We build cold-chamber die-casting machines of 150 to 400 t. Operators still coat the open dies by hand lance, so we want to offer an air-powered spraying arm with every machine.

1. Volume is 200 a year, at a works cost of €7,500 or less. Wearing parts must be ordinary trade items.
2. The maker is a steel fabricator with its own machine shop. No special tool may cost over €3,000.
3. The arm stands on our adapter above the fixed platen, on a pad 600 mm fore and aft by 400 mm. Four M16 bolts come up from below, 105 mm apart fore and aft and 150 mm across. Mass: 300 kg at most.
4. An extraction hood limits height to 1,600 mm above the pad. When parked, everything in front of the base stays 150 mm or more above pad level.
5. From parked to spraying, the head drops at least 950 mm and moves forward at least 450 mm, with its outlets always pointing down. Over the last 600 mm of drop it wanders no more than 100 mm fore and aft.
6. Each die face gets at least 18 outlets across 280 mm, each aimed by hand, and each face has its own agent setting. Air alone then blows both faces off.
7. The head carries 5 kg of extra fittings for special dies.
8. Parked to parked takes 8 s at most, including 1.6 s of spraying and blowing. Duty is one cycle every 40 s, two shifts a day, in wet mist at up to 60 °C.
9. Supplies: air at 4.5 to 6.5 bar through G1, at most 3,000 L/min; water-based agent at 3 to 5 bar through G1/2; 24 V DC, 50 W. Our controller runs the sequence and needs "parked" and "down" signals.
10. If air or power fails, a parked arm stays up and a moving one does not fall. Our guard encloses the arm's whole travel; tell us what it must do.
11. One person changes the set of outlets with the die, without opening a hose joint, and cannot fit it the wrong way round.

The designer's answer:

**A path under the hood and into the die**

A single straight slide is the obvious layout. To come down 950 mm and forward 450 mm it must slant, and over the last 600 mm of drop the head would then wander 600 × 450 / 950 = 284 mm. A second slide would cure that, but it needs a second drive.

A swinging link avoids that, but its length matters. A 600 mm link that starts upright and drops 950 mm wanders 113 mm over the last 600 mm, which is too much. I take 860 mm, starting 21° forward of upright and swinging 87°. The drop is 860 × (sin 111° − sin 198°) = 1,069 mm and the forward travel 510 mm. Over the last 600 mm the head stays within 68 mm. On the same pivots, a 1,150 mm link would put the hoses at about 1,640 mm, into the hood.

**Keeping the tubes plumb with one drive**

On a single link the head would tip by 87°. A second drive could level it, but the cost aim rules out a second driven axis. Instead, two pairs of equal links form a parallelogram, with pivots 177 mm apart on both pedestal and carrier. The head stays level with no control at all.

Each link is one S235 bar, 45 × 30 mm. Its rolled faces stay unmachined, which also serves the cost. The shafts end 1.5 mm inside the links, so the end washers clamp even a thin bar.

**Lifting with part of the weight balanced**

The worst lift is off the lower stops. Carrier, head and the 5 kg come to an estimated 30 kg at 818 mm: 30 × 9.81 × 0.818 = 241 N m. Links, shafts and hoses add to this. A 54 kg counterweight on the rear links' tails gives back 54 × 9.81 × 0.275 = 146 N m. About 300 N m remains, an estimate to be tested. Balancing that too would take another 110 kg and break the 300 kg limit.

The cylinder pulls on the front links 275 mm from their pivot, where its lever is 179 mm at the bottom. It must therefore pull about 1,690 N.

- An 80 mm bore with a 25 mm rod gives 4,536 mm² × 0.45 N/mm² = 2,041 N at 4.5 bar, so the lift uses 83%.
- A 63 mm bore with a 20 mm rod gives 1,261 N and fails.

The bought ISO 15552 cylinder has 430 mm of stroke, of which 371 are used. It rocks on two trunnions between the pedestal's ears. Its 30 mm cross shaft sees at most 2,940 N at 6.5 bar: 1,470 N × 141 mm / 2,651 mm³ = 78 MPa, light work for C45. Lowering needs only 3 bar, from a regulator of its own.

**Stopping the swing**

Each end of travel has two 200 J absorbers with 40 mm of stroke, and a threaded rod beside each as the final stop. I estimate 90 J at the bottom and 210 J at the top with the extra 5 kg, against about 390 J per pair. The seats are sized for a full 200 J on one absorber. With 70% evenness of braking, that is 200 / 0.040 / 0.7 = 7.1 kN.

These stops load the links hardest, at an estimated 60 to 80 MPa beside the welds of striker and wedge. The weld ends are ground. At some 360,000 cycles a year, this is the place to strain-gauge first. Such weld ends, unground, are classed at about 71 MPa for 2 million cycles: at 80 MPa that is 1.4 million, under four years. What grinding adds must be worked out before release; if too little, the bars must be deeper.

**Staying up without air**

Air alone cannot hold a parked arm, because it leaks. A spring pushes a 16 mm hardened pin into a notched disc on the rear pivot shaft, and air draws it out. The parked arm is an estimated 88 N m out of balance, which puts 88 / 0.036 = 2.4 kN on the pin, only 12 MPa in shear. The lock's 300 N could not pull it out under that load. The controller therefore first drives the arm on to its home stop, until the rod line has shown 4 bar for 0.5 s.

In mid-swing, a check valve on each cylinder port traps the air. The arm does not fall freely, but trapped air is a spring: I estimate an overrun of up to 460 mm lowering and 620 mm raising.

**A pedestal bored after welding**

Two 12 mm side plates, 200 mm apart, are closed by a 6 mm front plate and an 8 mm rear plate. The closed box resists the twist when one absorber lands first. Laser-cut, bent and welded S235 needs only jigs, whereas a casting would need a pattern for 200 a year. Welding moves the plates, so bearing seats and spot faces are machined afterwards.

The 20 mm base is bolted and dowelled on, 545 × 340 mm.

**Pivots in agent mist**

Sealed ball bearings sit behind nitrile lip seals, in turned housings: 6207 at the pedestal and 6205 at the carrier. The seals run on stainless spacers, so the mist does not rust their track. Links are keyed to C45 shafts and clamped by end bolts.

**Two atomizers and a comb that slides out**

Each die face has its own atomizer, with a needle to set its agent. Spray air lifts a poppet that lets the agent in, so agent cannot run without air. A 4.5 mm throat passes 15.9 mm² × 7.5 bar absolute × 10.3 = about 1,200 L/min, and the 6 mm blow throat about 2,200. Spraying and blowing together would need 4,600, so they take turns.

The outlets are 6 × 1 mm copper tubes, soft enough to aim by hand: 21 for each face and 20 for blowing, at 16.5 mm pitch. They wear, so they are trade tube, cut to 500 or 590 mm. Compression nuts hold them in one aluminium manifold with three lengthwise galleries. Drilling 11.5 mm holes 379 mm long is slow, so the bar is extruded with them; its die is the one special tool for a piece.

Air and mist enter through O-rings on the manifold's top face, so no hose is attached to it. Four jack screws release it. Pins in the end clamps stop it 48 mm short if it is turned round.

**Hoses and wires**

Four hoses climb in one tied bundle outside the far links, with a slack loop at the pivot. The near spray hose runs by a pipe behind the counterweight. The cylinder's tubes climb inside the pedestal and end in free loops that take up its rocking. Valves sit on a rail at the far side, and every coil and switch plugs into one M12 box with a single trunk connector.

**Assembly and service**

The pedestal comes first, with its stops, then shafts, lock and cylinder. Far front link, carrier, near front link and both rear links follow, then the counterweight. The head is built and leak-tested on the bench. With the arm down, the trunnion pins draw outward by an M6 thread, so the cylinder comes free of the pedestal with the trunnions in place.

**Check against the brief**

The model does not yet have the changes required below before release: its poppets still take a spring and a seat pad that are made here, its atomizers such a gasket, some parts are only blackened, and it lacks the rod brake.

1. Cost: not shown; to be priced against €7,500 before release. One driven axis, links with rolled faces and welded plate serve it. Wearing parts: not met; bearings, bushes, seals, absorbers and the outlets' tube are trade items, but seat pads, poppet springs and atomizer gaskets are made here. Before release the poppet must be reworked to take a trade spring and seal, and its opening pressure worked out again; a trade O-ring must replace the gasket.
2. Tooling: not shown; the extrusion die and the jigs each need a quote of €3,000 or less.
3. Pad and bolts: met, 545 × 340 mm on the given pattern; the valves overhang the pad at the far side and the rear. Mass: met at 240 kg as specified; a piece-by-piece estimate nearer 260 also passes. Weigh the first one.
4. Height: met, about 1,370 mm over the hoses. Parked clearance: met, 170 mm under the longest tubes.
5. Path: met, 1,069 mm down, 510 mm forward, 68 mm of wander, outlets always down.
6. Outlets: met, 21 per face across 311 mm at the tips, with separate needles. The 20 blowing outlets are shared between the faces by aiming them; their effect is to be tested. Evenness along a row is to be tested, since each gallery is fed at one point.
7. Payload of 5 kg: to be tested. At 4.5 bar only an estimated 17% of the pull is left for friction and acceleration. Friction and pressure losses have to be worked out before release; if they use it up, the bore must grow to 100 mm.
8. Cycle: 6.0 s planned, to be tested, above all at 4.5 bar. Unlocking pressure is built up before the start. Life and heat: to be tested. Wet mist: not met; all parts of blackened steel, such as yoke, trunnions, lock disc, cams, absorber blocks and stop rods, would rust, and need zinc plating.
9. Ports: met. Pressures: not shown at 4.5 bar until the lift in point 7 is proven. Air: about 2,400 L/min, to be tested. Power: met, at most 36 W of coils at once. Signals: met, by two cams and switches.
10. Parked arm: met by the pin. Moving arm: not met, and to be tested; trapped air catches it after the overrun, and it sinks slowly if a seal leaks. Before release the cylinder needs a spring-applied rod brake, rated to stop a moving load, that grips when air or power fails. Its stopping distance and the load it puts on the links have to be worked out and tested, and it makes the cylinder longer and dearer. The guard must stay locked until the arm is pinned at home or resting on its lower stops. Its switch must also cut all coils, the dies must stay open unless the arm is pinned at home, and a restart must need a reset.
11. Changing outlets: met. The trade-off is close pitch: the spanner needs the next port empty, so to replace one tube in mid-row, all those from one end of the row up to it come off first, and for a blowing tube those beside them in an outer row too.

design.py (build123d, millimetres) builds the pieces and their assembly, and ends with product, the parts list, where each made piece names the folder of its shop programs. Its other words: bodies: what moves as one, the first standing still; joins: how the copies of a body hold; joints: a tree, each at 0 in the pose drawn; stops: copies that meet at the end of a range; loops: pins that close a linkage; followers: pushed along until they touch; springs: their two ends; cables: drawn only; order: each copy with the way it comes from, and how far; show: about six seconds of the product at work; stands: false if it is held, hung or bolted down; mounted: what a wall, door or bench holds; edge: stands at a table's edge; yearly: how many are made in a year; spec: the ratings, loads, sizes and flows of such a product; drives: what moves each axis; tools: tool points with their payload. Part 1 of 5:

FILE: design.py
"""Pneumatic linkage sprayer for a die-casting machine, raised and locked."""
from math import cos, radians, sin, tan

from build123d import *


def polar(length, angle):
    return Vector(length * cos(radians(angle)), length * sin(radians(angle)))


# Points with two coordinates lie in the side view: (x, z). The near side is -y.
SIDES = (-1, 1)

# Threads: major diameter, pitch. G: pipe threads to ISO 228.
M4, M5, M6, M8, M10, M12, M16 = (4, 0.7), (5, 0.8), (6, 1), (8, 1.25), (10, 1.5), (12, 1.75), (16, 2)
M8F, M10F, M12F, M20F, M26F, M33F = (8, 1), (10, 1), (12, 1), (20, 1.5), (26, 1.5), (33, 1.5)
G1_8, G1_4, G3_8, G1_2, G1 = (9.728, 0.907), (13.157, 1.337), (16.662, 1.337), (20.955, 1.814), (33.249, 2.309)
TAP_DRILL = {M4: 3.3, M5: 4.2, M6: 5, M8: 6.8, M10: 8.5, M12: 10.2, M16: 14, M8F: 7, M10F: 9, M12F: 11, M20F: 18.5, M26F: 24.5,
             M33F: 31.5, G1_8: 8.8, G1_4: 11.8, G3_8: 15.5, G1_2: 19, G1: 31}
CLEAR = {M4: 4.5, M5: 5.5, M6: 6.6, M8: 9, M10: 11, M12: 13.5}
LEAD_IN, PRESS, K5, S7 = 0.5, 0.02, 0.01, 0.05  # chamfer of bores and spigots; interference in a bore, on a bearing's journal, and of a bush as sold
TAPER = tan(radians(30))  # of cone seats, and of the lead-ins that rubber passes over

# Linkage
PIVOT_A, PIVOT_B = Vector(320, 335), Vector(405, 490)
LINK_LENGTH, KNUCKLE_AT, TAIL = 860, 275, 380
LEAN, SWING = 21, 87
UP = 90 + LEAN
PIVOT_C, PIVOT_D = PIVOT_A + polar(LINK_LENGTH, UP), PIVOT_B + polar(LINK_LENGTH, UP)
PIVOT_K = PIVOT_A + polar(KNUCKLE_AT, UP)
# Each link is one solid bar. A shot works it hardest beside its striker or wedge, whose welds have their ends ground smooth.
LINK_W, LINK_T, LINK_IN = 45, 30, 143
LINK_OUT = LINK_IN + LINK_T
STRIKER_T, STOP_Y = 20, 155
NOSE, NOSE_R, STRIKER_FROM, STRIKER_FACE = (272, 45), 44, 170, 67
WEDGE_FACE, WEDGE_Z, WEDGE_H, WEDGE_TILT = 381, 668, 117, 5  # its face is square to the absorber at half stroke
WEIGHT_L, WEIGHT_H, WEIGHT_BEVEL = 150, 140, 5
WEIGHT_BOLTS = (-305, -355)
WEIGHT_SPARE = [(-286, -71), (-284, -97), (-367, -73)]  # spare M6 holes in the near end

# Base and pedestal
BASE_L, BASE_W, BASE_T, BASE_R = 545, 340, 20, 10
MOUNTS = [(x, side * 75) for x in (195, 300) for side in SIDES]  # M16, bolted from below through the slots of the platen's adapter
EARTH_X, EARTH_TAP = 22, 14
SIDE_IN, SIDE_T = 100, 12
SIDE_OUT = SIDE_IN + SIDE_T
CRANK = 31
FRONT_KNEE, REAR_KNEE, NECK_X, BACK_X = Vector(243, 348), Vector(382, 315), 342, 494
NECK = Vector(NECK_X, FRONT_KNEE.Y + (NECK_X - FRONT_KNEE.X) / tan(radians(CRANK)))
BACK = Vector(BACK_X, REAR_KNEE.Y + (BACK_X - REAR_KNEE.X) / tan(radians(CRANK)))
TOE, GUSSET_Z, REAR_TO = Vector(105, 66), 148, 665
DECK_Z = 726  # the side plates rise behind the upper absorbers as far as their axes, and brace their seats
EAR_X, EAR_Z, EAR_CHIN, EAR_THROAT, EAR_BACK = 251, 751, 628, 590, (375, 387)
FRONT_T, KNEE_R, NECK_R, FRONT_FROM, FRONT_TO = 6, 100, 10, 186, 545
REAR_T, REAR_R = 8, 12
FOOT_T = 20
FOOT_BOLTS = [(x, side * 78) for x in (140, 258) for side in SIDES]
BASE_SCREWS, BASE_SINK = [(345, side * 78) for side in SIDES], 23  # ISO 10642 M10, driven from below
FOOT_DOWELS, DOWEL_D, DOWEL_L = [(160, 0), (330, 0)], 8, 30
BAR_T, BAR_H = 20, 40
HOSE_HOLE, HOSE_HOLE_D, HAND_HOLE, HAND_HOLE_D = (327, 128), 60, (445, 630), 32
BADGE_W, BADGE_H, BADGE_T, BADGE_Z = 134, 66, 1, 265

# Pivots: bearing and seal as bore, outside, width; the shafts' steps; keys to DIN 6885 as width, height, length, depth in the shaft
MAIN_BEARING, MAIN_SEAL, MAIN_FLANGE, MAIN_SPIGOT, MAIN_PCD = (35, 72, 17), (42, 55, 7), (114, 12), 82, 98  # 6207
TOP_BEARING, TOP_SEAL, TOP_FLANGE, TOP_SPIGOT, TOP_PCD = (25, 52, 15), (32, 42, 7), (86, 10), 60, 72  # 6205
HOUSING_LIP, SPIGOT_L, SLIP = 1.5, 14, 0.03
SPOT, SPOT_ROOM = 1, 2  # the faces under the flanges are milled after welding
MAIN_MIDDLE, TOP_MIDDLE, CROSS_D, LINK_BORE = 45, 32, 30, 25
HUB_D, HUB_FROM = 42, 42  # seats of lock disc and cams, on each side of the main shaft's middle
SHAFT_SHORT = 1.5  # the shafts end inside the links, so that the end washers clamp the thinnest plate as rolled
SHAFT_HALF, SHAFT_TAP = LINK_OUT - SHAFT_SHORT, 24
END_KEY, LOCK_KEY, KEY_PLAY = (8, 7, 28, 4), (12, 8, 56, 5), 0.3
KEY_Y, LOCK_KEY_Y = LINK_IN + LINK_T / 2, HUB_FROM + (LOCK_KEY[2] - LOCK_KEY[0]) / 2
END_KEY_Y = SHAFT_HALF - END_KEY[2] / 2
WASHER_D, WASHER_T = 36, 6
SLEEVE_D, SLEEVE_WALL = 35, 2

# Cylinder to ISO 15552, size 80: M10 holes 16 deep on a 72 square, collars of 45, G3/8 ports and an M20 x 1.5 rod; lengths run along it from the knuckle
TILT = 42.5
BORE, BARREL_D, ROD_D, CAP_W, CAP_L = 80, 87, 25, 94, 43
HEAD_AT, FULL_STROKE, PISTON_L, HOME_SPARE = 158, 430, 42, 20  # at home the piston is 20 short of the cap
END_AT = HEAD_AT + 2 * CAP_L + PISTON_L + FULL_STROKE
PISTON_AT = END_AT - CAP_L - PISTON_L - HOME_SPARE
TIE_D, TIE_AT, PILOT_D, PILOT_L, REAR_PILOT_L = 10, 36, 45, 34, 4
ROD_THREAD, TIE_THREAD, CUSHION_X = (52, 92), 16, -12
YOKE_T, YOKE_H, YOKE_W = 36, 96, 120
TRUNNION_AT = HEAD_AT - YOKE_T / 2
PIVOT_T = PIVOT_K + polar(TRUNNION_AT, TILT)
TRUNNION_BUSH, TRUNNION_COLLAR, BUSH_PLAY = (20, 26, 15), (32, 3), 0.02  # the bushes are drawn as pressed in, when their bores have closed to H7
TRUNNION_PILOT, PILOT_END, YOKE_PLAY = 36, -6, 1  # the pilots sit in the ears, bored after welding
# Each pin is ground to f7 and slides in by hand until its head lies on the pilot, flush with the ear. A set screw in its groove keeps it, and an M6 hole draws it.
JOURNAL_D, JOURNAL_END, PIN_HEAD_D, PIN_GROOVE, PULLER_TAP = 19.96, 52, 35.5, (16, 7), 12
TRUNNION_D, TRUNNION_T, TRUNNION_BOSS, TRUNNION_HOLES = 110, 12, 40, (70, 58)
EAR_SINK = 18  # ISO 10642 M8
EYE_D, EYE_W, EYE_BUSH = 84, 64, (CROSS_D, 38, 30)
SHANK_D, SHANK_FROM, SHANK_TO, SHANK_TAP = 40, 34, 78, 29
SADDLE_AT, SADDLE_T, SADDLE_W, SADDLE_FROM, SADDLE_TO = 400, 15, 102, 26, 88

# Stops: in an absorber's own frame z runs up its axis from the seat, and x toward the stop rod
LOWER_SEAT, ABSORBER_TILT, UPPER_SEAT = Vector(138, 66), 24, Vector(484, DECK_Z)
SEAT_T, SEAT_W, SEAT_FRONT, LOWER_SEAT_L, UPPER_SEAT_L = 15, 74, 28, 104, 90
SHELF_T, SHELF_FROM = 15, 400
BLOCK_L, BLOCK_W, BLOCK_T, BLOCK_FRONT, BLOCK_R = 84, 56, 22, 24, 4
ABSORBER_TAIL, ABSORBER_BODY, ABSORBER_NOSE, ABSORBER_STROKE, BUTTON_D, BUTTON_T = 27, 62, 98, 40, 30, 12
ABSORBER_TOP = ABSORBER_NOSE + ABSORBER_STROKE + BUTTON_T
BUTTON_R, UPPER_BACK = 50, 8  # the buttons are domed; each absorber is set so that the arm meets its stop rod about 1 short of the stroke's end
STOP_AT, STOP_L, STOP_TIP = 45, 140, 5.4

# Lock and switches on shaft B, their radii running from the shaft, square to the rear plate's slope
REAR_FACE = (PIVOT_B.Y - REAR_KNEE.Y) * sin(radians(CRANK)) - (PIVOT_B.X - REAR_KNEE.X) * cos(radians(CRANK))
DISC_D, DISC_T, NOTCH_W, NOTCH_FLOOR, NOTCH_R = 80, 40, 16.4, 29, 1  # disc and cams pass the housing's seat on their shaft
LOCK_Y, CAM_Y = HUB_FROM + DISC_T / 2, (-52, -82)
GUIDE_D, GUIDE_L, GUIDE_SPIGOT, GUIDE_NOSE, DRAIN_D = 60, 35, 28, 28, 4
PIN_D, PIN_L, PIN_STUD, PIN_PLAY, LOCK_STROKE = 16, 53, 12, 0.1, 15
PIN_BUSH = (PIN_D, 18, 20)
LOCK_BODY, LOCK_SQUARE, LOCK_HOLES, LOCK_ROD = 59, 47, 32.5, 7
REED_W, REED_L = 5, 25
CAM_D, CAM_LOBE, CAM_LOBE_W, CAM_T, CAM_PLAY = 62, 40, 14, 25, 0.3
CAM_LEAD = 7.5  # each lobe stops so many degrees short of its switch, which sees only the last 2.5 of the swing
SENSOR_GAP, SENSOR_L = 2, 55
LEAD_D, LEAD_Y, CLIP_Z = 5, (36, 6, -46, -76), (120, 280)
LEAD_CLIP = (LEAD_D, 1.2, 1.2, 10, 11, M4)  # a loop clip's bore, wall, leg, width, reach to its screw, and screw

# The cylinder's tubes run in two pairs, a line with the other line's pilot. Each pair has two clips inside the rear plate, and a free loop from the upper one
MAIN_TUBE, PILOT_TUBE = 10, 6
TUBE_CLIP, TUBE_CLIP_Y, TUBE_CLIP_Z = (MAIN_TUBE + PILOT_TUBE, 2.3, 0.9, 14, 14.5, M5), (-32, 14), (175, 555)
TUBE_TIE_AT = (280, 468)  # the cap's pair is tied under the near lower tie rod
GROMMET_BORE, GROMMET_D, GROMMET_LIP = 52, 68, 3

# Carrier and head
CHEEK_IN, CHEEK_T, CHEEK_W, CHEEK_KNEE, CHEEK_L, CHEEK_R = 67, 6, 102, 953, 473, 50
CHEEK_OUT = CHEEK_IN + CHEEK_T
COVER_T, COVER_R, COVER_FROM, COVER_RETURN = 4, 5, 210, 50
HEAD_X, HEAD_W, HEAD_HALF, HEAD_TOP = -121, 90, 190, 801
CHEEK_FOOT_W, CHEEK_FOOT_T = 28, 10
HEAD_BOLTS = [(x, side * 89) for side in SIDES for x in (-20, 20)]
HEAD_DOWELS, SMALL_DOWEL, HEAD_DOWEL_L, HEAD_DOWEL_IN = [(0, y) for _, y in HEAD_BOLTS[::2]], 6, 16, 9
PLATE_T, MANIFOLD_T, MANIFOLD_HALF, REBATE_W, REBATE_H = 23, 32, 189.5, 5, 2.5
MANIFOLD_Z = HEAD_TOP - PLATE_T - MANIFOLD_T
GALLERY_D, GALLERY_Z, GALLERY_PLUG_L = 11.5, 21, 10  # extruded with the bar, and plugged at both ends
PLUG_SINK, PLUG_BELOW = (14, 7), 4  # the plugs' threads begin at the foot of a counterbore, so that a taper plug ends 1 to 6 below the face wherever it binds
FEED_D, FEED_RING, FEED_RECESS = 11, (13, 3), (19, 2.3)  # the O-rings are squeezed 23% when the two faces meet
END_T, END_H, LIP_W, LIP_T = 12, 66, 18, 9
END_BOLT, JACK, DIMPLE = 33, (30, 179), (9, 1.5)
# The comb slides in from the front until its two runways end on a pin in each end clamp; turned round, it stays 48 mm out
RUNWAY_W, RUNWAY_H, RUNWAY_R, COMB_PIN_L, COMB_PIN_IN, COMB_PIN_Z = 5, 12, 2, 10, 6.5, 5
ROW, PITCH, SPRAY_TUBES, BLOW_TUBES, GROUP = 24, 16.5, 21, 20, 7
TUBE_D, TUBE_WALL, SHORT_TUBE, LONG_TUBE, TUBE_IN = 6, 1, 500, 590, 14
TUBE_SET, TUBE_STRAIGHT, TUBE_R = 1.2, 40, 100  # each spray tube is set a little toward the middle of the comb
# Compression joints after DIN 3854: the nut presses the olive into a 60 degree cone, and its hexagon stays clear of the manifold
NUT_THREAD, NUT_CLEAR, NUT_BORE, OLIVE_D, CONE_D, CONE_AT = 9, 1.5, 6.2, 8, 7.8, 10.5
TUBE_HOLES = ([(side * ROW, (k - (SPRAY_TUBES - 1) / 2) * PITCH) for side in SIDES for k in range(SPRAY_TUBES)]
              + [(0, (k - (BLOW_TUBES - 1) / 2) * PITCH) for k in range(BLOW_TUBES)])
STRIP_L, STRIP_W, STRIP_T, BACK_STRIP_T, STRIP_HOLES = 112, 18, 2, 4, 5 * PITCH
SIDE_CLAMP, MIDDLE_CLAMP = 213, 238  # below the tubes' upper ends

# Atomizers
ATOMIZER_Y, BLOW_Y = (24, 136), -36
BODY_L, BODY_W, BODY_H, BODY_HOLES = 84, 66, 44, (70, 55)
PAD_T, PAD_GAP = 2, 1.7
ATOMIZER_Z = HEAD_TOP + PAD_GAP
AIR_AT = (0, -14)
THROAT, BLOW_THROAT = 4.5, 6  # at 6.5 bar each spray takes 1,200 L/min, the blow 2,200
# The agent fills a gallery round the air nozzle, and the jet tears it off the ring between nozzle and mixing bore
NOZZLE_D, NOZZLE_TIP, NOZZLE_COLLAR, NOZZLE_Z, NOZZLE_T, NOZZLE_MOUTH = 6.5, 8, 16, 18, 6, 9
BOND = 0.05  # the collar is set in retaining compound, which seals it too, and the air presses it on to its shoulder
RING_D, RING_Z, MIXING_D, MIST_D, GASKET_HOLE = 14, 11, 8, 9, 15
VALVE_Y, VALVE_Z = 10, 18
NEEDLE_D, NEEDLE_SEAT, ORIFICE, POPPET_SEAT, STEM_D, PISTON_D, PISTON_FROM, PLUG_L = 6, -14, 3, -7.5, 10, 22, 6, 10
KEEPER_X, LIQUID_X, VENT_X = -31, -17, 28.5
JET_AT, PILOT_AT = (-4.5, 15), (8, 27)
POPPET_LIFT, POPPET_PLAY = 2, 0.15
SEAT_PAD, SEAT_SQUEEZE = (6, 2), 0.4  # the poppet shuts on a nitrile pad, and its rim limits the squeeze
# 65 N shut and 89 N open: the air lifts the poppet from 2.2 bar, and fully at 3. Both O-rings are squeezed 12%.
SPRING_D, SPRING_WIRE, SPRING_L, SPRING_FREE, SPRING_COILS = 13, 1.8, 19, 24.5, 5.5

# Pipes, 1/2 inch schedule 80, and hoses
PIPE_D, PIPE_WALL, PIPE_THREAD, PIPE_IN = 21.3, 3.7, 14, 12
ELBOW_L, ELBOW_D = 28, 28
PIPE_END = ELBOW_L - PIPE_IN
RISER_L, TOP_PIPE_L, TOP_PIPE_DIP = (488, 440), (205, 150), (8, -10)
PIPE_R, PIPE_LEG = 36, 38
SERRATIONS, SERRATION_W, SERRATION_D, PIPE_TIP = (7, 15, 23), 4, 19.7, 18.3  # the top pipes' hose ends
CROSSOVER_AT, CROSSOVER_Y, CLAMP_H, CLAMP_Y, CLAMP_HOLES = -300, (-250, 205), 18, 90, 33
TAIL_TURNS = (9, -50)  # of the crossover's barbs, from the link
HOSE_D, BLOW_D, LIQUID_D = 25, 20, 14
AIR_END, BLOW_END, LIQUID_END = (20.2, 26.5, 34), (14, 21, 28), (8.7, 15, 22)  # bore, outside and length of a hose's end, as stretched over its tail
BUNDLE_Y, BUNDLE_BACK, BUNDLE_D, BUNDLE_TIES, BUNDLE_TWIST = 280, 10, 53, (20, 265, 460), 22
POST_D, POST_L, POST_EYE = 12, 85, 6  # they carry the hoses beside the far rear link
LOOP_BACK, LOOP_Y, LOOP_TURN = 60, 345, -12  # the lowest tie has no post: it only gathers the loop that bends over pivot B
RISER_TIES, BLOW_TIES, BLOW_BESIDE, BLOW_SIDE = ((936, 1079, 1204), (944, 1053, 1167, 1249)), (1090, 1210), 28, -22

# Valve plate and valve rail on the far side
VALVE_PLATE_X, VALVE_PLATE_T, VALVE_PLATE_W, VALVE_PLATE_Z = 374, 8, 163, (60, 165)
RAIL_X, RAIL_Y, RAIL_Z, RAIL_T = (VALVE_PLATE_X + VALVE_PLATE_T, 634), 223, (45, 175), 10
HOOD_T, HOOD_R, HOOD_X, HOOD_Y, HOOD_Z = 8, 12, 236, (150, 275), (55, 128)
SUPPLY_AT, SUPPLY_SIZE = Vector(395, RAIL_Y, 130), (225, 78, 56)
AIR_Y, AGENT_Y, AIR_GALLERY, AIR_FROM, AGENT_FROM = 22, 56, 25, 25, 172
AIR_OUTLETS, AGENT_OUTLETS = (22, 85, 148), (177, 201)
AIR_INLET_X, AGENT_INLET_X = AIR_OUTLETS[1], sum(AGENT_OUTLETS) / 2
SUPPLY_SCREWS = [(20, -20), (116, 20), (160, -20)]
BOX_AT, BOX_HOLES = Vector(462, RAIL_Y, 71), 130
MOTION_VALVE_AT, MOTION_VALVE_HOLES = Vector(488, RAIL_Y - RAIL_T, 111), [(-11, -13), (11, -13)]
LOCK_VALVE_AT, LOCK_VALVE_HOLES = Vector(612, RAIL_Y - RAIL_T, 145), [(-22.75, 13), (22.75, 13)]

# Turned outlines: (diameter, place along the axis)
MAIN_FACE, TOP_FACE = SIDE_OUT - SPOT, CHEEK_OUT - SPOT
MAIN_SEAT, TOP_SEAT = MAIN_FACE - SPIGOT_L, TOP_FACE - SPIGOT_L
SHAFT_END = [(LINK_BORE - SLIP, SHAFT_HALF - 1), (LINK_BORE - 2, SHAFT_HALF)]
MAIN_SHAFT = [(MAIN_MIDDLE, HUB_FROM), (HUB_D - SLIP, HUB_FROM), (HUB_D - SLIP, MAIN_SEAT - 1), (HUB_D - 1, MAIN_SEAT),
              (MAIN_BEARING[0] + K5, MAIN_SEAT), (MAIN_BEARING[0] + K5, LINK_IN - 1.5),
              (MAIN_BEARING[0] - 2, LINK_IN - 0.5), (LINK_BORE - SLIP, LINK_IN - 0.5), *SHAFT_END]
TOP_SHAFT = [(TOP_MIDDLE, TOP_SEAT), (TOP_BEARING[0] + K5, TOP_SEAT), (TOP_BEARING[0] + K5, TOP_SEAT + TOP_BEARING[2] + 1),
             (LINK_BORE - SLIP, TOP_SEAT + TOP_BEARING[2] + 1), *SHAFT_END]
CROSS_SHAFT = [(CROSS_D - 2 * SLIP, LINK_IN - LEAD_IN), (CROSS_D - 1, LINK_IN), (LINK_BORE - SLIP, LINK_IN), *SHAFT_END]


def housing_outline(bearing, seal, flange, spigot):
    """Outside and bore, both from the inner end; z = 0 is the face that bears on the plate."""
    (d, t), inner, step = flange, -SPIGOT_L, -SPIGOT_L + bearing[2]
    outside = [(spigot - 1, inner), (spigot - SLIP, inner + LEAD_IN), (spigot - SLIP, 0), (d, 0), (d, t - 1.5), (d - 3, t)]
    inside = [(bearing[1] + 1, inner), (bearing[1] - PRESS, inner + LEAD_IN), (bearing[1] - PRESS, step), (seal[1] + 1, step), (seal[1], step + LEAD_IN),
              (seal[1], t - HOUSING_LIP), (seal[0] + 1, t - HOUSING_LIP), (seal[0] + 1, t)]
    return outside, inside


def ring_outline(outer, inner, length):
    return ([(outer - 1, 0), (outer, LEAD_IN), (outer, length - LEAD_IN), (outer - 1, length)],
            [(inner + 1, 0), (inner, LEAD_IN), (inner, length - LEAD_IN), (inner + 1, length)])


MAIN_HOUSING = housing_outline(MAIN_BEARING, MAIN_SEAL, MAIN_FLANGE, MAIN_SPIGOT)
TOP_HOUSING = housing_outline(TOP_BEARING, TOP_SEAL, TOP_FLANGE, TOP_SPIGOT)
MAIN_SPACER = ring_outline(MAIN_SEAL[0], MAIN_BEARING[0] + 0.1, LINK_IN - MAIN_SEAT - MAIN_BEARING[2])
TOP_SPACER = ring_outline(TOP_SEAL[0], TOP_BEARING[0] + 0.1, LINK_IN - TOP_SEAT - TOP_BEARING[2])
EYE = ring_outline(EYE_D, EYE_BUSH[1], EYE_W)
DISC = ring_outline(DISC_D, HUB_D + SLIP, DISC_T)
SLEEVE_L = LINK_IN - EYE_W / 2 - 0.5
BOSS_END = SIDE_IN - YOKE_W / 2 - TRUNNION_COLLAR[1] - YOKE_PLAY
PIN_SCREW_AT = (TRUNNION_T + BOSS_END) / 2
TRUNNION = ([(TRUNNION_PILOT - 1, PILOT_END), (TRUNNION_PILOT - SLIP, PILOT_END + LEAD_IN), (TRUNNION_PILOT - SLIP, 0), (TRUNNION_D, 0), (TRUNNION_D, TRUNNION_T - 1),
             (TRUNNION_D - 2, TRUNNION_T), (TRUNNION_BOSS, TRUNNION_T), (TRUNNION_BOSS, BOSS_END - 1), (TRUNNION_BOSS - 2, BOSS_END)],
            [(TRUNNION_BUSH[0] + 1, PILOT_END), (TRUNNION_BUSH[0], PILOT_END + LEAD_IN), (TRUNNION_BUSH[0], BOSS_END)])
TRUNNION_PIN = [(PIN_HEAD_D - 1, -SIDE_T), (PIN_HEAD_D, LEAD_IN - SIDE_T), (PIN_HEAD_D, PILOT_END), (JOURNAL_D, PILOT_END), (JOURNAL_D, JOURNAL_END - 1),
                (JOURNAL_D - 2, JOURNAL_END)]
PIN_GROOVE_ENDS = [PIN_SCREW_AT + side * PIN_GROOVE[1] / 2 for side in SIDES]
SHANK = [(SHANK_D - 1.2, 0), (SHANK_D - 0.2, LEAD_IN), (SHANK_D - 0.2, SHANK_TO - SHANK_FROM - 1), (SHANK_D - 2.2, SHANK_TO - SHANK_FROM)]
GUIDE = ([(GUIDE_SPIGOT - 1.1, -GUIDE_NOSE), (GUIDE_SPIGOT - 0.1, LEAD_IN - GUIDE_NOSE), (GUIDE_SPIGOT - 0.1, 0), (GUIDE_D, 0),
          (GUIDE_D, GUIDE_L - 1), (GUIDE_D - 2, GUIDE_L)],
         [(PIN_BUSH[1] + 1, -GUIDE_NOSE), (PIN_BUSH[1], LEAD_IN - GUIDE_NOSE), (PIN_BUSH[1], 2 * PIN_BUSH[2] - GUIDE_NOSE), (PIN_D + 1, 2 * PIN_BUSH[2] - GUIDE_NOSE),
          (PIN_D + 1, GUIDE_L - LEAD_IN), (PIN_D + 2, GUIDE_L)])
PIN = [(PIN_D - 3, 0), (PIN_D - PIN_PLAY, 2), (PIN_D - PIN_PLAY, PIN_L - LEAD_IN), (PIN_D - 1, PIN_L), (6, PIN_L), (6, PIN_L + 2.5),
       (M8[0], PIN_L + 2.5), (M8[0], PIN_L + PIN_STUD - 1), (6, PIN_L + PIN_STUD)]
NOZZLE_TOP = NOZZLE_Z + NOZZLE_T
NOZZLE = ([(NOZZLE_D, NOZZLE_TIP), (NOZZLE_D, NOZZLE_Z), (NOZZLE_COLLAR - 1, NOZZLE_Z), (NOZZLE_COLLAR - BOND, NOZZLE_Z + LEAD_IN), (NOZZLE_COLLAR - BOND, NOZZLE_TOP)],
          [(THROAT, NOZZLE_TIP), (THROAT, NOZZLE_TOP - (NOZZLE_MOUTH - THROAT) / 2), (NOZZLE_MOUTH, NOZZLE_TOP)])
# Poppet and needle lie along the atomizer's x. Grooves: floor diameter, from, width.
POPPET = [(8, POPPET_SEAT), (8, -2.5), (STEM_D - POPPET_PLAY, -1.5), (STEM_D - POPPET_PLAY, 10.5), (PISTON_D - 1, 10.5),
          (PISTON_D - POPPET_PLAY, 11), (PISTON_D - POPPET_PLAY, 18), (19, 18), (19, BODY_L / 2 - PLUG_L - POPPET_LIFT)]
POPPET_GROOVES, SPRING_POCKET = [(7.35, 0, 2), (18.5, 13, 2.65)], 13.5
NEEDLE = [(11, -55), (12, -54.5), (12, -49.5), (11, -49), (6.5, -49), (6.5, -47), (M8F[0], -47), (M8F[0], -35), (NEEDLE_D - 0.06, -34),
          (NEEDLE_D - 0.06, -20), (4, -19), (4, -16.5), (1.2, -11)]
# The needle is set two turns open. A set screw in its waist stops it at three and a half, fully open, with its O-ring still 1.7 mm inside the bore
NEEDLE_GROOVE, NEEDLE_WAIST, KEEPER_PLAY, NEEDLE_BACK = (3.5, -24, 2), (4, -34, 8), 0.2, 1.5

# Places
MIN_Z, MAX_Z = (Align.CENTER, Align.CENTER, Align.MIN), (Align.CENTER, Align.CENTER, Align.MAX)
PX, NX, PY, NY, PZ, NZ = (1, 0, 0), (-1, 0, 0), (0, 1, 0), (0, -1, 0), (0, 0, 1), (0, 0, -1)


def spot(point, y=0):
    return Vector(point.X, y, point.Y)


def way(angle):
    return spot(polar(1, angle))


def frame(origin, z, x=None):
    return Location(Plane(origin=origin, z_dir=z, x_dir=x))


def upright(point, y, angle=0):
    """A piece drawn in the side view and turned by angle; its thickness runs from y toward the near side."""
    return frame(spot(point, y), NY, way(angle))


def outward(point, y, angle=0):
    """On a pivot line at y, with z away from the middle plane."""
    return frame(spot(point, y), NY if y < 0 else PY, way(angle))


def at(place, *point):
    return (place * Pos(*point)).position


def along(place, *direction):
    return at(place, *direction) - place.position


def square(x, y):
    return [(i * x / 2, j * y / 2) for i in SIDES for j in SIDES]


def circle_of_four(centre, pcd, first):
    return [centre + polar(pcd / 2, first + 90 * k) for k in range(4)]


ORIGIN, TURNED_OVER = Vector(0, 0), Rot(180, 0, 0)
REAR_LINKS = upright(PIVOT_B, 0, UP)
CYLINDER = frame(spot(PIVOT_K), way(TILT), way(TILT + 90))
LOCK = frame(spot(PIVOT_B, LOCK_Y), way(-CRANK), way(90 - CRANK))
SENSORS = [frame(spot(PIVOT_B + polar(CAM_LOBE + SENSOR_GAP, -CRANK), y), way(-CRANK), way(90 - CRANK)) for y in CAM_Y]
LOWER_STOPS = [frame(spot(LOWER_SEAT, side * STOP_Y), way(90 + ABSORBER_TILT), way(ABSORBER_TILT)) for side in SIDES]
UPPER_STOPS = [frame(spot(UPPER_SEAT, side * STOP_Y), NX, NZ) for side in SIDES]
ATOMIZERS = [Pos(HEAD_X, y, ATOMIZER_Z) for y in ATOMIZER_Y]
LEAD_CLIPS = [frame((REAR_KNEE.X, y, z), PX, NY) for y in LEAD_Y for z in CLIP_Z]
TUBE_CLIPS = [frame((x - REAR_T, y, z), NX, (0, side, 0)) for y, side in zip(TUBE_CLIP_Y, SIDES) for x, z in zip((REAR_KNEE.X, BACK_X), TUBE_CLIP_Z)]
MAIN_HOLES = [p for pivot in (PIVOT_A, PIVOT_B) for p in circle_of_four(pivot, MAIN_PCD, 0)]
TOP_HOLES = [p for pivot in (PIVOT_C, PIVOT_D) for p in circle_of_four(pivot, TOP_PCD, 45)]
EAR_HOLES = [PIVOT_T + Vector(p) for p in square(*TRUNNION_HOLES)]
SEAT_OFFSET = SIDE_OUT + SEAT_W / 2 - STOP_Y


def wedge_face(z):
    return WEDGE_FACE + (z - UPPER_SEAT.Y) * tan(radians(WEDGE_TILT))


UPPER_PRESS = ABSORBER_TOP - UPPER_BACK - (UPPER_SEAT.X - WEDGE_FACE) + BUTTON_R / cos(radians(WEDGE_TILT)) - BUTTON_R


# Features that many pieces share

def bore(*steps):
    """Flat-bottomed steps (diameter, depth), down from each current location."""
    for d, depth in steps:
        Cylinder(d / 2, depth, align=MAX_Z, mode=Mode.SUBTRACT)


def lead_in(d):
    """Chamfers the mouth of a bore at each current location."""
    Cone(d / 2 - LEAD_IN, d / 2 + LEAD_IN, 2 * LEAD_IN, align=MAX_Z, mode=Mode.SUBTRACT)


def seat_bore(d, thick):
    """Right through from z = 0, with a lead-in on both faces."""
    Hole(d / 2)
    with Locations(TURNED_OVER, Pos(0, 0, thick)):
        lead_in(d)


def taper(depth, large, small):
    """A 60 degree cone at a step in the bore at each current location."""
    with Locations((0, 0, -depth)):
        Cone(small / 2, large / 2, (large - small) / 2 / TAPER, align=MAX_Z, mode=Mode.SUBTRACT)


def outer_face(point, far, thick):
    return frame((point.X, point.Y, 0), NZ) if far else Pos(point.X, point.Y, thick)


def housing_seat(spigot, flange):
    """Spot face and bore, down from each current location."""
    bore((flange[0] + SPOT_ROOM, SPOT))
    Hole(spigot / 2)
    with Locations((0, 0, -SPOT)):
        lead_in(spigot)


def dowel_seat(depth):
    return [(SMALL_DOWEL - PRESS, depth), (SMALL_DOWEL - 0.2, depth + 1.5)]


def drill_depth(thread, depth):
    return depth + round(2.5 * thread[1])


def tapped(thread, depth):
    bore((thread[0], depth), (TAP_DRILL[thread], drill_depth(thread, depth)))


def spin(outside, inside=None):
    """Revolves an outline of (diameter, z) about Z."""
    inside = inside or [(0, outside[0][1]), (0, outside[-1][1])]
    with BuildSketch(Plane.XZ) as half:
        Polygon(*[(d / 2, z) for d, z in outside + inside[::-1]], align=None)
    revolve(half.sketch, Axis.Z)


def pipe(outer, inner, z0, z1, mode=Mode.ADD):
    with BuildSketch(Plane.XY.offset(z0)) as section:
        Circle(outer / 2)
        Circle(inner / 2, mode=Mode.SUBTRACT)
    extrude(section.sketch, amount=z1 - z0, mode=mode)


def post(d, z0, z1):
    with Locations((0, 0, z0)):
        Cylinder(d / 2, z1 - z0, align=MIN_Z)


def hexagon(flats, z0, z1, mode=Mode.ADD):
    with BuildSketch(Plane.XY.offset(z0)) as section:
        RegularPolygon(flats / 2, 6, major_radius=False)
    extrude(section.sketch, amount=z1 - z0, mode=mode)


def round_corners(sketch, *corners):
    for point, radius in corners:
        fillet(sketch.vertices().sort_by_distance(Vector(point))[0], radius)


def keyway_floor(bore_d, key):
    return bore_d / 2 + key[1] - key[3] + KEY_PLAY


def hub_keyway(bore_d, key, thick, play=0):
    """A keyway toward +x, right through from z = 0."""
    Box(keyway_floor(bore_d, key), key[0] + play, thick, align=(Align.MIN, Align.CENTER, Align.MIN), mode=Mode.SUBTRACT)


def shaft_keyway(shaft_d, key, z, length):
    with BuildSketch(Plane(origin=(shaft_d / 2 - key[3], 0, z), x_dir=PZ, z_dir=PX)) as slot:
        SlotOverall(length, key[0])
    extrude(slot.sketch, amount=key[1], mode=Mode.SUBTRACT)


def folded(line, thick, radii, width):
    """A strip bent along its middle line, with an inside radius for each corner, centred on z = 0."""
    with BuildSketch() as section:
        with BuildLine() as middle:
            Polyline(*line)
            round_corners(middle, *[(corner, radius + thick / 2) for corner, radius in zip(line[1:], radii)])
        trace(middle.line, line_width=thick)
    extrude(section.sketch, amount=width / 2, dir=PZ, both=True)


def turned_piece(outside, inside=None):
    with BuildPart() as piece:
        spin(outside, inside)
    return piece.part


# Base and pedestal

def make_base_plate():
    with BuildPart() as base:
        with BuildSketch():
            RectangleRounded(BASE_L, BASE_W, BASE_R, align=(Align.MIN, Align.CENTER))
        extrude(amount=BASE_T)
        with Locations(*MOUNTS):
            Hole(M16[0] / 2)
        with Locations(*FOOT_BOLTS):
            Hole(M10[0] / 2)
        with Locations(*[frame((*p, 0), NZ) for p in BASE_SCREWS]):
            CounterSinkHole(CLEAR[M10] / 2, BASE_SINK / 2, counter_sink_angle=90)
        with Locations(*FOOT_DOWELS):
            Hole((DOWEL_D - PRESS) / 2)
        with Locations(frame((EARTH_X, -BASE_W / 2, BASE_T / 2), NY)):
            tapped(M8, EARTH_TAP)
    return base.part


def side_plate(far):
    throat, chin = (NECK_X, EAR_THROAT), (EAR_X, EAR_CHIN)
    with BuildPart() as plate:
        with BuildSketch() as outline:
            Polygon((TOE.X, BASE_T), (REAR_KNEE.X, BASE_T), REAR_KNEE, BACK, (BACK_X, DECK_Z), (EAR_BACK[1], DECK_Z), (EAR_BACK[0], EAR_Z), (EAR_X, EAR_Z),
                    chin, throat, NECK, FRONT_KNEE, (FRONT_KNEE.X, GUSSET_Z), TOE, align=None)
            round_corners(outline, (REAR_KNEE, REAR_R), (BACK, REAR_R + REAR_T), (NECK, NECK_R), (FRONT_KNEE, KNEE_R + FRONT_T), (throat, 45), (chin, 30),
                          ((FRONT_KNEE.X, GUSSET_Z), 20), (TOE, 5), ((BACK_X, DECK_Z), 3), ((EAR_BACK[1], DECK_Z), 20), ((EAR_BACK[0], EAR_Z), 20))
        extrude(amount=SIDE_T)
        with Locations(*[outer_face(p, far, SIDE_T) for p in (PIVOT_A, PIVOT_B)]):
            housing_seat(MAIN_SPIGOT, MAIN_FLANGE)
        with Locations(PIVOT_T):
            Hole(TRUNNION_PILOT / 2)
        with Locations(*MAIN_HOLES):
            Hole(M8[0] / 2)
        with Locations(HAND_HOLE):
            Hole(HAND_HOLE_D / 2)
        if far:
            with Locations(HOSE_HOLE):
                Hole(HOSE_HOLE_D / 2)
        with Locations(*[outer_face(p, far, SIDE_T) for p in EAR_HOLES]):
            CounterSinkHole(CLEAR[M8] / 2, EAR_SINK / 2, counter_sink_angle=90)
    return plate.part


def make_near_side_plate():
    return side_plate(False)


def make_far_side_plate():
    return side_plate(True)


def make_foot_plate():
    with BuildPart() as foot:
        with Locations((TOE.X, 0)):
            Box(REAR_KNEE.X - TOE.X, 2 * SIDE_IN, FOOT_T, align=(Align.MIN, Align.CENTER, Align.MIN))
        with Locations(*FOOT_BOLTS):
            Hole(CLEAR[M10] / 2)
        with Locations(*BASE_SCREWS):
            Hole(M10[0] / 2)
        with Locations(*FOOT_DOWELS):
            Hole((DOWEL_D + SLIP) / 2)
    return foot.part


def inset(thick):
    """From a corner of the pedestal's front outline to the middle of a plate behind it."""
    return Vector(1, -tan(radians(CRANK / 2))) * (thick / 2)


FRONT_LINE = [Vector(FRONT_KNEE.X + FRONT_T / 2, FRONT_FROM), FRONT_KNEE + inset(FRONT_T), NECK + inset(FRONT_T), Vector(NECK_X + FRONT_T / 2, FRONT_TO)]
REAR_LINE = [Vector(REAR_KNEE.X - REAR_T / 2, BASE_T + FOOT_T), REAR_KNEE - inset(REAR_T), BACK - inset(REAR_T), Vector(BACK_X - REAR_T / 2, REAR_TO)]
HOOD_LINE = [Vector(VALVE_PLATE_X, HOOD_Z[1] - HOOD_T / 2), Vector(HOOD_X + HOOD_T / 2, HOOD_Z[1] - HOOD_T / 2), Vector(HOOD_X + HOOD_T / 2, HOOD_Z[0])]
SIDE_VIEW = upright(ORIGIN, 0)
LOCK_VALVE = frame(LOCK_VALVE_AT, NY, PZ)
MOTION_VALVE = frame(MOTION_VALVE_AT, NY, NX)
# Holes: place, diameter or thread
REAR_HOLES = [(SIDE_VIEW.inverse() * place, size) for place, size in (
    (LOCK * Pos(0, 0, REAR_FACE), GUIDE_SPIGOT),
    *[(LOCK * Pos(*p, REAR_FACE), M5) for p in square(LOCK_HOLES, LOCK_HOLES)],
    *[(sensor * Pos(0, 0, REAR_FACE - CAM_LOBE - SENSOR_GAP), M12F) for sensor in SENSORS],
    *[(clip * Pos(size[4], 0), size[5]) for clips, size in ((LEAD_CLIPS, LEAD_CLIP), (TUBE_CLIPS, TUBE_CLIP)) for clip in clips])]


def make_front_plate():
    with BuildPart() as plate:
        folded(FRONT_LINE, FRONT_T, (KNEE_R, NECK_R), 2 * SIDE_IN)
    return plate.part


def make_rear_plate():
    with BuildPart() as plate:
        folded(REAR_LINE, REAR_T, (REAR_R, REAR_R), 2 * SIDE_IN)
        for place, size in REAR_HOLES:
            with Locations(place):
                Hole((size[0] if size in TAP_DRILL else size) / 2, REAR_T + 1)
    return plate.part


def make_cross_bar():
    with BuildPart() as bar:
        Box(BAR_T, 2 * SIDE_OUT, BAR_H)
    return bar.part


def seat(length):
    with BuildPart() as plate:
        with BuildSketch():
            with Locations((-SEAT_FRONT, SEAT_OFFSET)):
                RectangleRounded(length, SEAT_W, 2, align=(Align.MIN, Align.CENTER))
            Circle(M33F[0] / 2 + 0.5, mode=Mode.SUBTRACT)
            with Locations((STOP_AT, 0)):
                Circle(CLEAR[M12] / 2, mode=Mode.SUBTRACT)
        extrude(amount=SEAT_T)
    return plate.part


def make_lower_seat():
    return seat(LOWER_SEAT_L)


def make_upper_seat():
    return seat(UPPER_SEAT_L)


def make_shelf():
    with BuildPart() as shelf:
        with BuildSketch():
            RectangleRounded(UPPER_SEAT.X + SEAT_T - SHELF_FROM, SEAT_W, 2, align=(Align.MIN, Align.CENTER))
        extrude(amount=SHELF_T)
    return shelf.part


def make_valve_plate():
    with BuildPart() as plate:
        with BuildSketch():
            with Locations((SIDE_OUT, VALVE_PLATE_Z[0])):
                RectangleRounded(VALVE_PLATE_W, VALVE_PLATE_Z[1] - VALVE_PLATE_Z[0], 2, align=(Align.MIN, Align.MIN))
        extrude(amount=VALVE_PLATE_T)
    return plate.part


RAIL_HOLES = [((point.X, point.Z), size) for point, size in (
    *[(SUPPLY_AT + Vector(x, 0, z), M6) for x, z in SUPPLY_SCREWS], *[(BOX_AT + Vector(side * BOX_HOLES / 2, 0), M4) for side in SIDES],
    *[(at(MOTION_VALVE, *p), M4) for p in MOTION_VALVE_HOLES], *[(at(LOCK_VALVE, *p), M4) for p in LOCK_VALVE_HOLES])]


def make_valve_rail():
    with BuildPart() as rail:
        with BuildSketch():
            with Locations((RAIL_X[0], RAIL_Z[0])):
                RectangleRounded(RAIL_X[1] - RAIL_X[0], RAIL_Z[1] - RAIL_Z[0], 3, align=(Align.MIN, Align.MIN))
        extrude(amount=RAIL_T)
        for point, size in RAIL_HOLES:
            with Locations(point):
                Hole(size[0] / 2)
    return rail.part


def make_hood():
    with BuildPart() as hood:
        folded(HOOD_LINE, HOOD_T, (HOOD_R,), HOOD_Y[1] - HOOD_Y[0])
    return hood.part


def make_badge():
    with BuildPart() as badge:
        with BuildSketch():
            Ellipse(BADGE_W / 2, BADGE_H / 2)
        extrude(amount=BADGE_T)
    return badge.part


# Pivots

def make_main_housing():
    with BuildPart() as housing:
        spin(*MAIN_HOUSING)
        with PolarLocations(MAIN_PCD / 2, 4):
            Hole(CLEAR[M8] / 2)
    return housing.part


TOP_SINK = (10, 5.5)


def make_top_housing():
    with BuildPart() as housing:
        spin(*TOP_HOUSING)
        with Locations((0, 0, TOP_FLANGE[1])), PolarLocations(TOP_PCD / 2, 4, start_angle=45):
            bore(TOP_SINK, (CLEAR[M5], TOP_FLANGE[1]))
    return housing.part


def shaft(half, keyways):
    with BuildPart() as piece:
        spin([(d, -z) for d, z in half[::-1]] + half)
        with Locations(frame((0, 0, SHAFT_HALF), PZ), frame((0, 0, -SHAFT_HALF), NZ)):
            tapped(M10, SHAFT_TAP)
        for keyway in keyways:
            shaft_keyway(*keyway)
    return piece.part


# Shaft's diameter, key, middle and length; the links' keyways run out at the shaft's ends
TOP_KEYWAYS = [(LINK_BORE, END_KEY, side * (END_KEY_Y + END_KEY[0] / 2), END_KEY[2] + END_KEY[0]) for side in SIDES]
MAIN_KEYWAYS = TOP_KEYWAYS + [(HUB_D, LOCK_KEY, side * LOCK_KEY_Y, LOCK_KEY[2]) for side in SIDES]


def make_main_shaft():
    return shaft(MAIN_SHAFT, MAIN_KEYWAYS)


def make_top_shaft():
    return shaft(TOP_SHAFT, TOP_KEYWAYS)


def make_cross_shaft():
    return shaft(CROSS_SHAFT, [])


def make_main_spacer():
    return turned_piece(*MAIN_SPACER)


def make_top_spacer():
    return turned_piece(*TOP_SPACER)


def make_sleeve():
    with BuildPart() as sleeve:
        pipe(SLEEVE_D, SLEEVE_D - 2 * SLEEVE_WALL, 0, SLEEVE_L)
    return sleeve.part


def make_end_washer():
    with BuildPart() as washer:
        pipe(WASHER_D, CLEAR[M10], 0, WASHER_T)
    return washer.part


# Links: x runs up the link from its pedestal pivot, y toward its front edge

def link_bar(tail):
    """Round about both pivots, or run on to a square tail; the keyways of its two hubs face each other."""
    with BuildSketch() as outline:
        with Locations((LINK_LENGTH / 2, 0)):
            SlotCenterToCenter(LINK_LENGTH, LINK_W)
        if tail:
            Rectangle(tail, LINK_W, align=(Align.MAX, Align.CENTER))
    extrude(outline.sketch, amount=LINK_T)
    with Locations((0, 0), Location((LINK_LENGTH, 0), 180)):
        seat_bore(LINK_BORE, LINK_T)
        hub_keyway(LINK_BORE, END_KEY, LINK_T)


def make_front_link():
    with BuildPart() as link:
        link_bar(0)
        with Locations((KNUCKLE_AT, 0)):
            seat_bore(LINK_BORE, LINK_T)
    return link.part


def make_rear_link():
    with BuildPart() as link:
        link_bar(TAIL)
        with Locations(*[frame((x, LINK_W / 2, LINK_T / 2), PY) for x in WEIGHT_BOLTS]):
            bore((CLEAR[M12], LINK_W))
    return link.part


def make_striker():
    with BuildPart() as striker:
        with BuildSketch() as outline:
            with Locations(NOSE):
                Circle(NOSE_R)
            with Locations((STRIKER_FROM, 0)):
                Rectangle(NOSE[0] - STRIKER_FROM, STRIKER_FACE, align=(Align.MIN, Align.MIN))
            with Locations((NOSE[0], LINK_W / 2)):
                Rectangle(3 * LINK_LENGTH, LINK_W, align=(Align.CENTER, Align.MAX), mode=Mode.SUBTRACT)
            round_corners(outline, ((STRIKER_FROM, STRIKER_FACE), 3), ((NOSE[0] - NOSE_R, STRIKER_FACE), 3))
        extrude(amount=STRIKER_T)
    return striker.part


def make_wedge():
    toe = WEDGE_FACE - PIVOT_B.X - LINK_W / 2 / cos(radians(LEAN)) + (WEDGE_Z - PIVOT_B.Y) * tan(radians(LEAN))
    foot, crest = [(wedge_face(WEDGE_Z + z) - WEDGE_FACE, z) for z in (0, WEDGE_H)]
    with BuildPart() as wedge:
        with BuildSketch() as outline:
            Polygon((-toe, 0), foot, crest, (-toe - WEDGE_H * tan(radians(LEAN)), WEDGE_H), align=None)
            round_corners(outline, (foot, 2), (crest, 3))
        extrude(amount=STRIKER_T)
    return wedge.part


WEIGHT_BACK, WEIGHT_GAP, WEIGHT_TAP, SMALL_TAP = LINK_W / 2 - WEIGHT_H, 0.2, 28, 12
CLAMP_SCREWS = [(CROSSOVER_AT + x, WEIGHT_BACK, z) for x, z in square(CLAMP_HOLES, 2 * CLAMP_Y)]


def make_counterweight():
    with BuildPart() as weight:
        with Locations((-TAIL, LINK_W / 2)):
            Box(WEIGHT_L, WEIGHT_H, 2 * LINK_OUT, align=(Align.MIN, Align.MAX, Align.CENTER))
        with Locations(*[(-TAIL, 0, side * KEY_Y) for side in SIDES]):
            Box(2 * WEIGHT_L, LINK_W, LINK_T + 2 * WEIGHT_GAP, mode=Mode.SUBTRACT)
        ends = weight.edges().group_by(Axis.Z)
        chamfer([edge for edge in ends[0] + ends[-1] if edge.center().Y < -LINK_W], WEIGHT_BEVEL)
        with Locations(*[frame((x, -LINK_W / 2, side * KEY_Y), PY) for side in SIDES for x in WEIGHT_BOLTS]):
            tapped(M12, WEIGHT_TAP)
        with Locations(*[frame(p, NY) for p in CLAMP_SCREWS], *[Pos(*p, LINK_OUT) for p in WEIGHT_SPARE]):
            tapped(M6, SMALL_TAP)
    return weight.part


# Cylinder mounts

def make_knuckle_eye():
    with BuildPart() as eye:
        spin(*EYE)
        with Locations(frame((EYE_D / 2, 0, EYE_W / 2), PX)):
            bore((SHANK_D, EYE_D / 2 - SHANK_FROM))
    return eye.part


def make_knuckle_shank():
    with BuildPart() as shank:
        spin(SHANK)
        with Locations((0, 0, SHANK_TO - SHANK_FROM)):
            tapped(M20F, SHANK_TAP)
    return shank.part

YOKE_BORE, YOKE_PILOT = TRUNNION_BUSH[1], PILOT_D + 0.2


def make_yoke():
    with BuildPart() as yoke:
        Box(YOKE_H, YOKE_W, YOKE_T)
        Hole(YOKE_PILOT / 2)
        with Locations((0, 0, YOKE_T / 2)):
            lead_in(YOKE_PILOT)
        with Locations(*square(2 * TIE_AT, 2 * TIE_AT)):
            Hole(CLEAR[M10] / 2)
        with Locations(*[frame((0, side * YOKE_W / 2, 0), (0, side, 0)) for side in SIDES]):
            bore((YOKE_BORE, YOKE_W / 2))
            lead_in(YOKE_BORE)
    return yoke.part


PIN_SCREW = frame((TRUNNION_BOSS / 2, 0, PIN_SCREW_AT), PX)


def make_trunnion():
    with BuildPart() as trunnion:
        spin(*TRUNNION)
        with Locations(*square(*TRUNNION_HOLES)):
            Hole(M8[0] / 2)
        with Locations(PIN_SCREW):
            bore((M6[0], TRUNNION_BOSS / 2))
    return trunnion.part


def make_trunnion_pin():
    with BuildPart() as pin:
        spin(TRUNNION_PIN)
        pipe(JOURNAL_D + 1, PIN_GROOVE[0], *PIN_GROOVE_ENDS, Mode.SUBTRACT)
        with Locations(frame((0, 0, -SIDE_T), NZ)):
            tapped(M6, PULLER_TAP)
    return pin.part


SADDLE_SLOT, SADDLE_HOLE = TIE_D + 0.4, 68
SADDLE_SCREWS = [frame((TIE_AT, side * SADDLE_W / 2, SADDLE_T / 2), (0, side, 0)) for side in SIDES]


def make_saddle():
    """Sits on the upper tie rods at mid-length; its M8 hole is spare."""
    with BuildPart() as saddle:
        with BuildSketch():
            with Locations((SADDLE_FROM, 0)):
                RectangleRounded(SADDLE_TO - SADDLE_FROM, SADDLE_W, 3, align=(Align.MIN, Align.CENTER))
            Circle(BARREL_D / 2 + 0.5, mode=Mode.SUBTRACT)
            with Locations(*[(TIE_AT / 2, side * TIE_AT) for side in SIDES]):
                SlotCenterToCenter(TIE_AT, SADDLE_SLOT, mode=Mode.SUBTRACT)
            Rectangle(2 * TIE_AT, 2 * TIE_AT, mode=Mode.SUBTRACT)
        extrude(amount=SADDLE_T)
        with Locations((SADDLE_HOLE, 0)):
            Hole(M8[0] / 2)
        with Locations(*SADDLE_SCREWS):
            bore((M6[0], SADDLE_W / 2 - TIE_AT))
    return saddle.part


# Stops and lock

def make_absorber_block():
    with BuildPart() as block:
        with Locations((-BLOCK_FRONT, 0)):
            Box(BLOCK_L, BLOCK_W, BLOCK_T, align=(Align.MIN, Align.CENTER, Align.MIN))
        fillet(block.edges().filter_by(Axis.Z), BLOCK_R)
        Hole(M33F[0] / 2)
        with Locations((STOP_AT, 0)):
            Hole(M12[0] / 2)
    return block.part


NOTCH_ANGLE = -CRANK - UP
DISC_HOLE = frame((DISC_D / 2, 0, DISC_T / 2), PX)
DRAIN = frame((-GUIDE_D / 2, 0, GUIDE_L - DRAIN_D), NX)


def make_lock_disc():
    with BuildPart() as disc:
        spin(*DISC)
        hub_keyway(HUB_D, LOCK_KEY, DISC_T)
        with BuildSketch():
            with Locations(Location(polar(NOTCH_FLOOR, NOTCH_ANGLE), NOTCH_ANGLE)):
                RectangleRounded(DISC_D / 2, NOTCH_W, NOTCH_R, align=(Align.MIN, Align.CENTER))
        extrude(amount=DISC_T, mode=Mode.SUBTRACT)
        with Locations(DISC_HOLE):
            bore((M8[0], DISC_D / 2))
    return disc.part


def make_lock_guide():
    with BuildPart() as guide:
        spin(*GUIDE)
        with Locations(*square(LOCK_HOLES, LOCK_HOLES)):
            Hole(CLEAR[M5] / 2)
        with Locations(DRAIN):
            bore((DRAIN_D, GUIDE_D / 2))
    return guide.part


def make_lock_pin():
    return turned_piece(PIN)


CAM_HOLE = frame((-CAM_D / 2, 0, CAM_T / 2), NX)


def switch_cam(lobe):
    """Keyed toward +x, with its lobe at an angle to the key."""
    with BuildPart() as cam:
        with BuildSketch() as outline:
            Circle(CAM_D / 2)
            with Locations(Rot(0, 0, lobe)):
                RectangleRounded(CAM_LOBE, CAM_LOBE_W, 2, align=(Align.MIN, Align.CENTER))
            round_corners(outline, *[(polar(CAM_D / 2, lobe) + polar(side * CAM_LOBE_W / 2, lobe + 90), 3) for side in SIDES])
        extrude(amount=CAM_T)
        Hole((HUB_D + CAM_PLAY) / 2)
        hub_keyway(HUB_D, LOCK_KEY, CAM_T, CAM_PLAY)
        with Locations(CAM_HOLE):
            bore((M6[0], CAM_D / 2))
    return cam.part


def make_switch_cam():
    return switch_cam(NOTCH_ANGLE + CAM_LEAD)


def make_down_cam():
    return switch_cam(NOTCH_ANGLE - SWING - CAM_LEAD)


# Carrier and head

HEAD_FRONT, HEAD_BACK = HEAD_X - HEAD_W / 2, HEAD_X + HEAD_W / 2
KNEE = Vector(HEAD_FRONT, CHEEK_KNEE)
CHEEK_TIP = KNEE + polar(CHEEK_L, 90 - CRANK)
COVER_CORNER = CHEEK_TIP + polar(COVER_T / 2, -CRANK) - polar(COVER_T / 2, 90 - CRANK)
COVER_LINE = [KNEE + polar(COVER_FROM, 90 - CRANK) + polar(COVER_T / 2, -CRANK), COVER_CORNER, COVER_CORNER + polar(COVER_RETURN, -CRANK)]


CHEEK_HOLES = [(-138, 869), (-23, 1022)]  # spare M8 holes


def cheek_plate(far):
    heel, crown = KNEE + polar(CHEEK_W, -CRANK) + polar(35, 90 - CRANK), CHEEK_TIP + polar(CHEEK_W, -CRANK)
    with BuildPart() as cheek:
        with BuildSketch() as outline:
            Polygon((HEAD_FRONT, HEAD_TOP), (HEAD_BACK, HEAD_TOP), heel, crown, CHEEK_TIP, KNEE, align=None)
            round_corners(outline, (crown, CHEEK_R), (CHEEK_TIP, COVER_R + COVER_T), (KNEE, 10), (heel, 40))
        extrude(amount=CHEEK_T)
        with Locations(*[outer_face(p, far, CHEEK_T) for p in (PIVOT_C, PIVOT_D)]):
            housing_seat(TOP_SPIGOT, TOP_FLANGE)
        with Locations(*TOP_HOLES):
            Hole(M5[0] / 2)
        with Locations(*CHEEK_HOLES):
            Hole(M8[0] / 2)
    return cheek.part


def make_cheek():
    return cheek_plate(False)


def make_far_cheek():
    return cheek_plate(True)


CHEEK_FOOT_HOLES, CHEEK_FOOT_DOWEL = [[(x, y - CHEEK_OUT) for x, y in holes if y > 0] for holes in (HEAD_BOLTS, HEAD_DOWELS)]


def make_cheek_foot():
    with BuildPart() as foot:
        with BuildSketch():
            RectangleRounded(HEAD_W, CHEEK_FOOT_W, 2, align=(Align.CENTER, Align.MIN))
        extrude(amount=CHEEK_FOOT_T)
        with Locations(*CHEEK_FOOT_HOLES):
            Hole(CLEAR[M8] / 2)
        with Locations(*CHEEK_FOOT_DOWEL):
            Hole((SMALL_DOWEL + SLIP) / 2)
    return foot.part


def make_carrier_cover():
    with BuildPart() as cover:
        folded(COVER_LINE, COVER_T, (COVER_R,), 2 * CHEEK_IN)
    return cover.part


# The near atomizer sprays the moving die, the far one the fixed die: a slanted hole leads the mist from each to its row.
FEEDS = [(side * ROW, y + AIR_AT[1]) for side, y in zip(SIDES, ATOMIZER_Y)]
MIST_HOLES = [frame((AIR_AT[0], y, 0), (AIR_AT[0] - x, 0, PLATE_T)) for x, y in FEEDS]
ATOMIZER_HOLES = [(x, y0 + y) for y0 in ATOMIZER_Y for x, y in square(*BODY_HOLES)]
HEAD_TAP, ATOMIZER_TAP, END_TAP = 17, 12, 16
BLOW_PORT = [(G3_8[0], 12), (TAP_DRILL[G3_8], 16), (BLOW_THROAT, PLATE_T)]
END_HOLES = [frame((x * END_BOLT, side * HEAD_HALF, -PLATE_T / 2), (0, side, 0)) for side in SIDES for x in SIDES]


def make_head_plate():
    with BuildPart() as plate:
        Box(HEAD_W, 2 * HEAD_HALF, PLATE_T, align=MAX_Z)
        with Locations(*MIST_HOLES):
            Hole(MIST_D / 2)
        with Locations(*HEAD_DOWELS):
            bore(*dowel_seat(HEAD_DOWEL_IN))
        with Locations((0, BLOW_Y)):
            bore(*BLOW_PORT)
        with Locations(*HEAD_BOLTS):
            tapped(M8, HEAD_TAP)
        with Locations(*ATOMIZER_HOLES):
            tapped(M5, ATOMIZER_TAP)
        with Locations(*END_HOLES):
            tapped(M8, END_TAP)
    return plate.part


TUBE_PORT = [(M10F[0], NUT_THREAD), (TAP_DRILL[M10F], CONE_AT), (TUBE_D + 0.1, TUBE_IN), (TUBE_D - 2 * TUBE_WALL, GALLERY_Z - 3)]
JACKS = square(2 * JACK[0], 2 * JACK[1])
ROWS, INLETS = (-ROW, 0, ROW), FEEDS + [(0, BLOW_Y)]
GALLERY_ENDS = [frame((x, side * MANIFOLD_HALF, GALLERY_Z), (0, side, 0)) for side in SIDES for x in ROWS]
GALLERY_TAP = GALLERY_PLUG_L + 3
MANIFOLD_TAP = PLUG_SINK[1] + GALLERY_TAP
RUNWAY_END, RUNWAY_Y = -SMALL_DOWEL / 2, MANIFOLD_HALF - RUNWAY_W


def manifold_outline(high):
    half = [(HEAD_W / 2, 0), (HEAD_W / 2, MANIFOLD_T - REBATE_H), (HEAD_W / 2 - REBATE_W, MANIFOLD_T - REBATE_H), (HEAD_W / 2 - REBATE_W, high)]
    return half + [(-x, z) for x, z in half[::-1]]
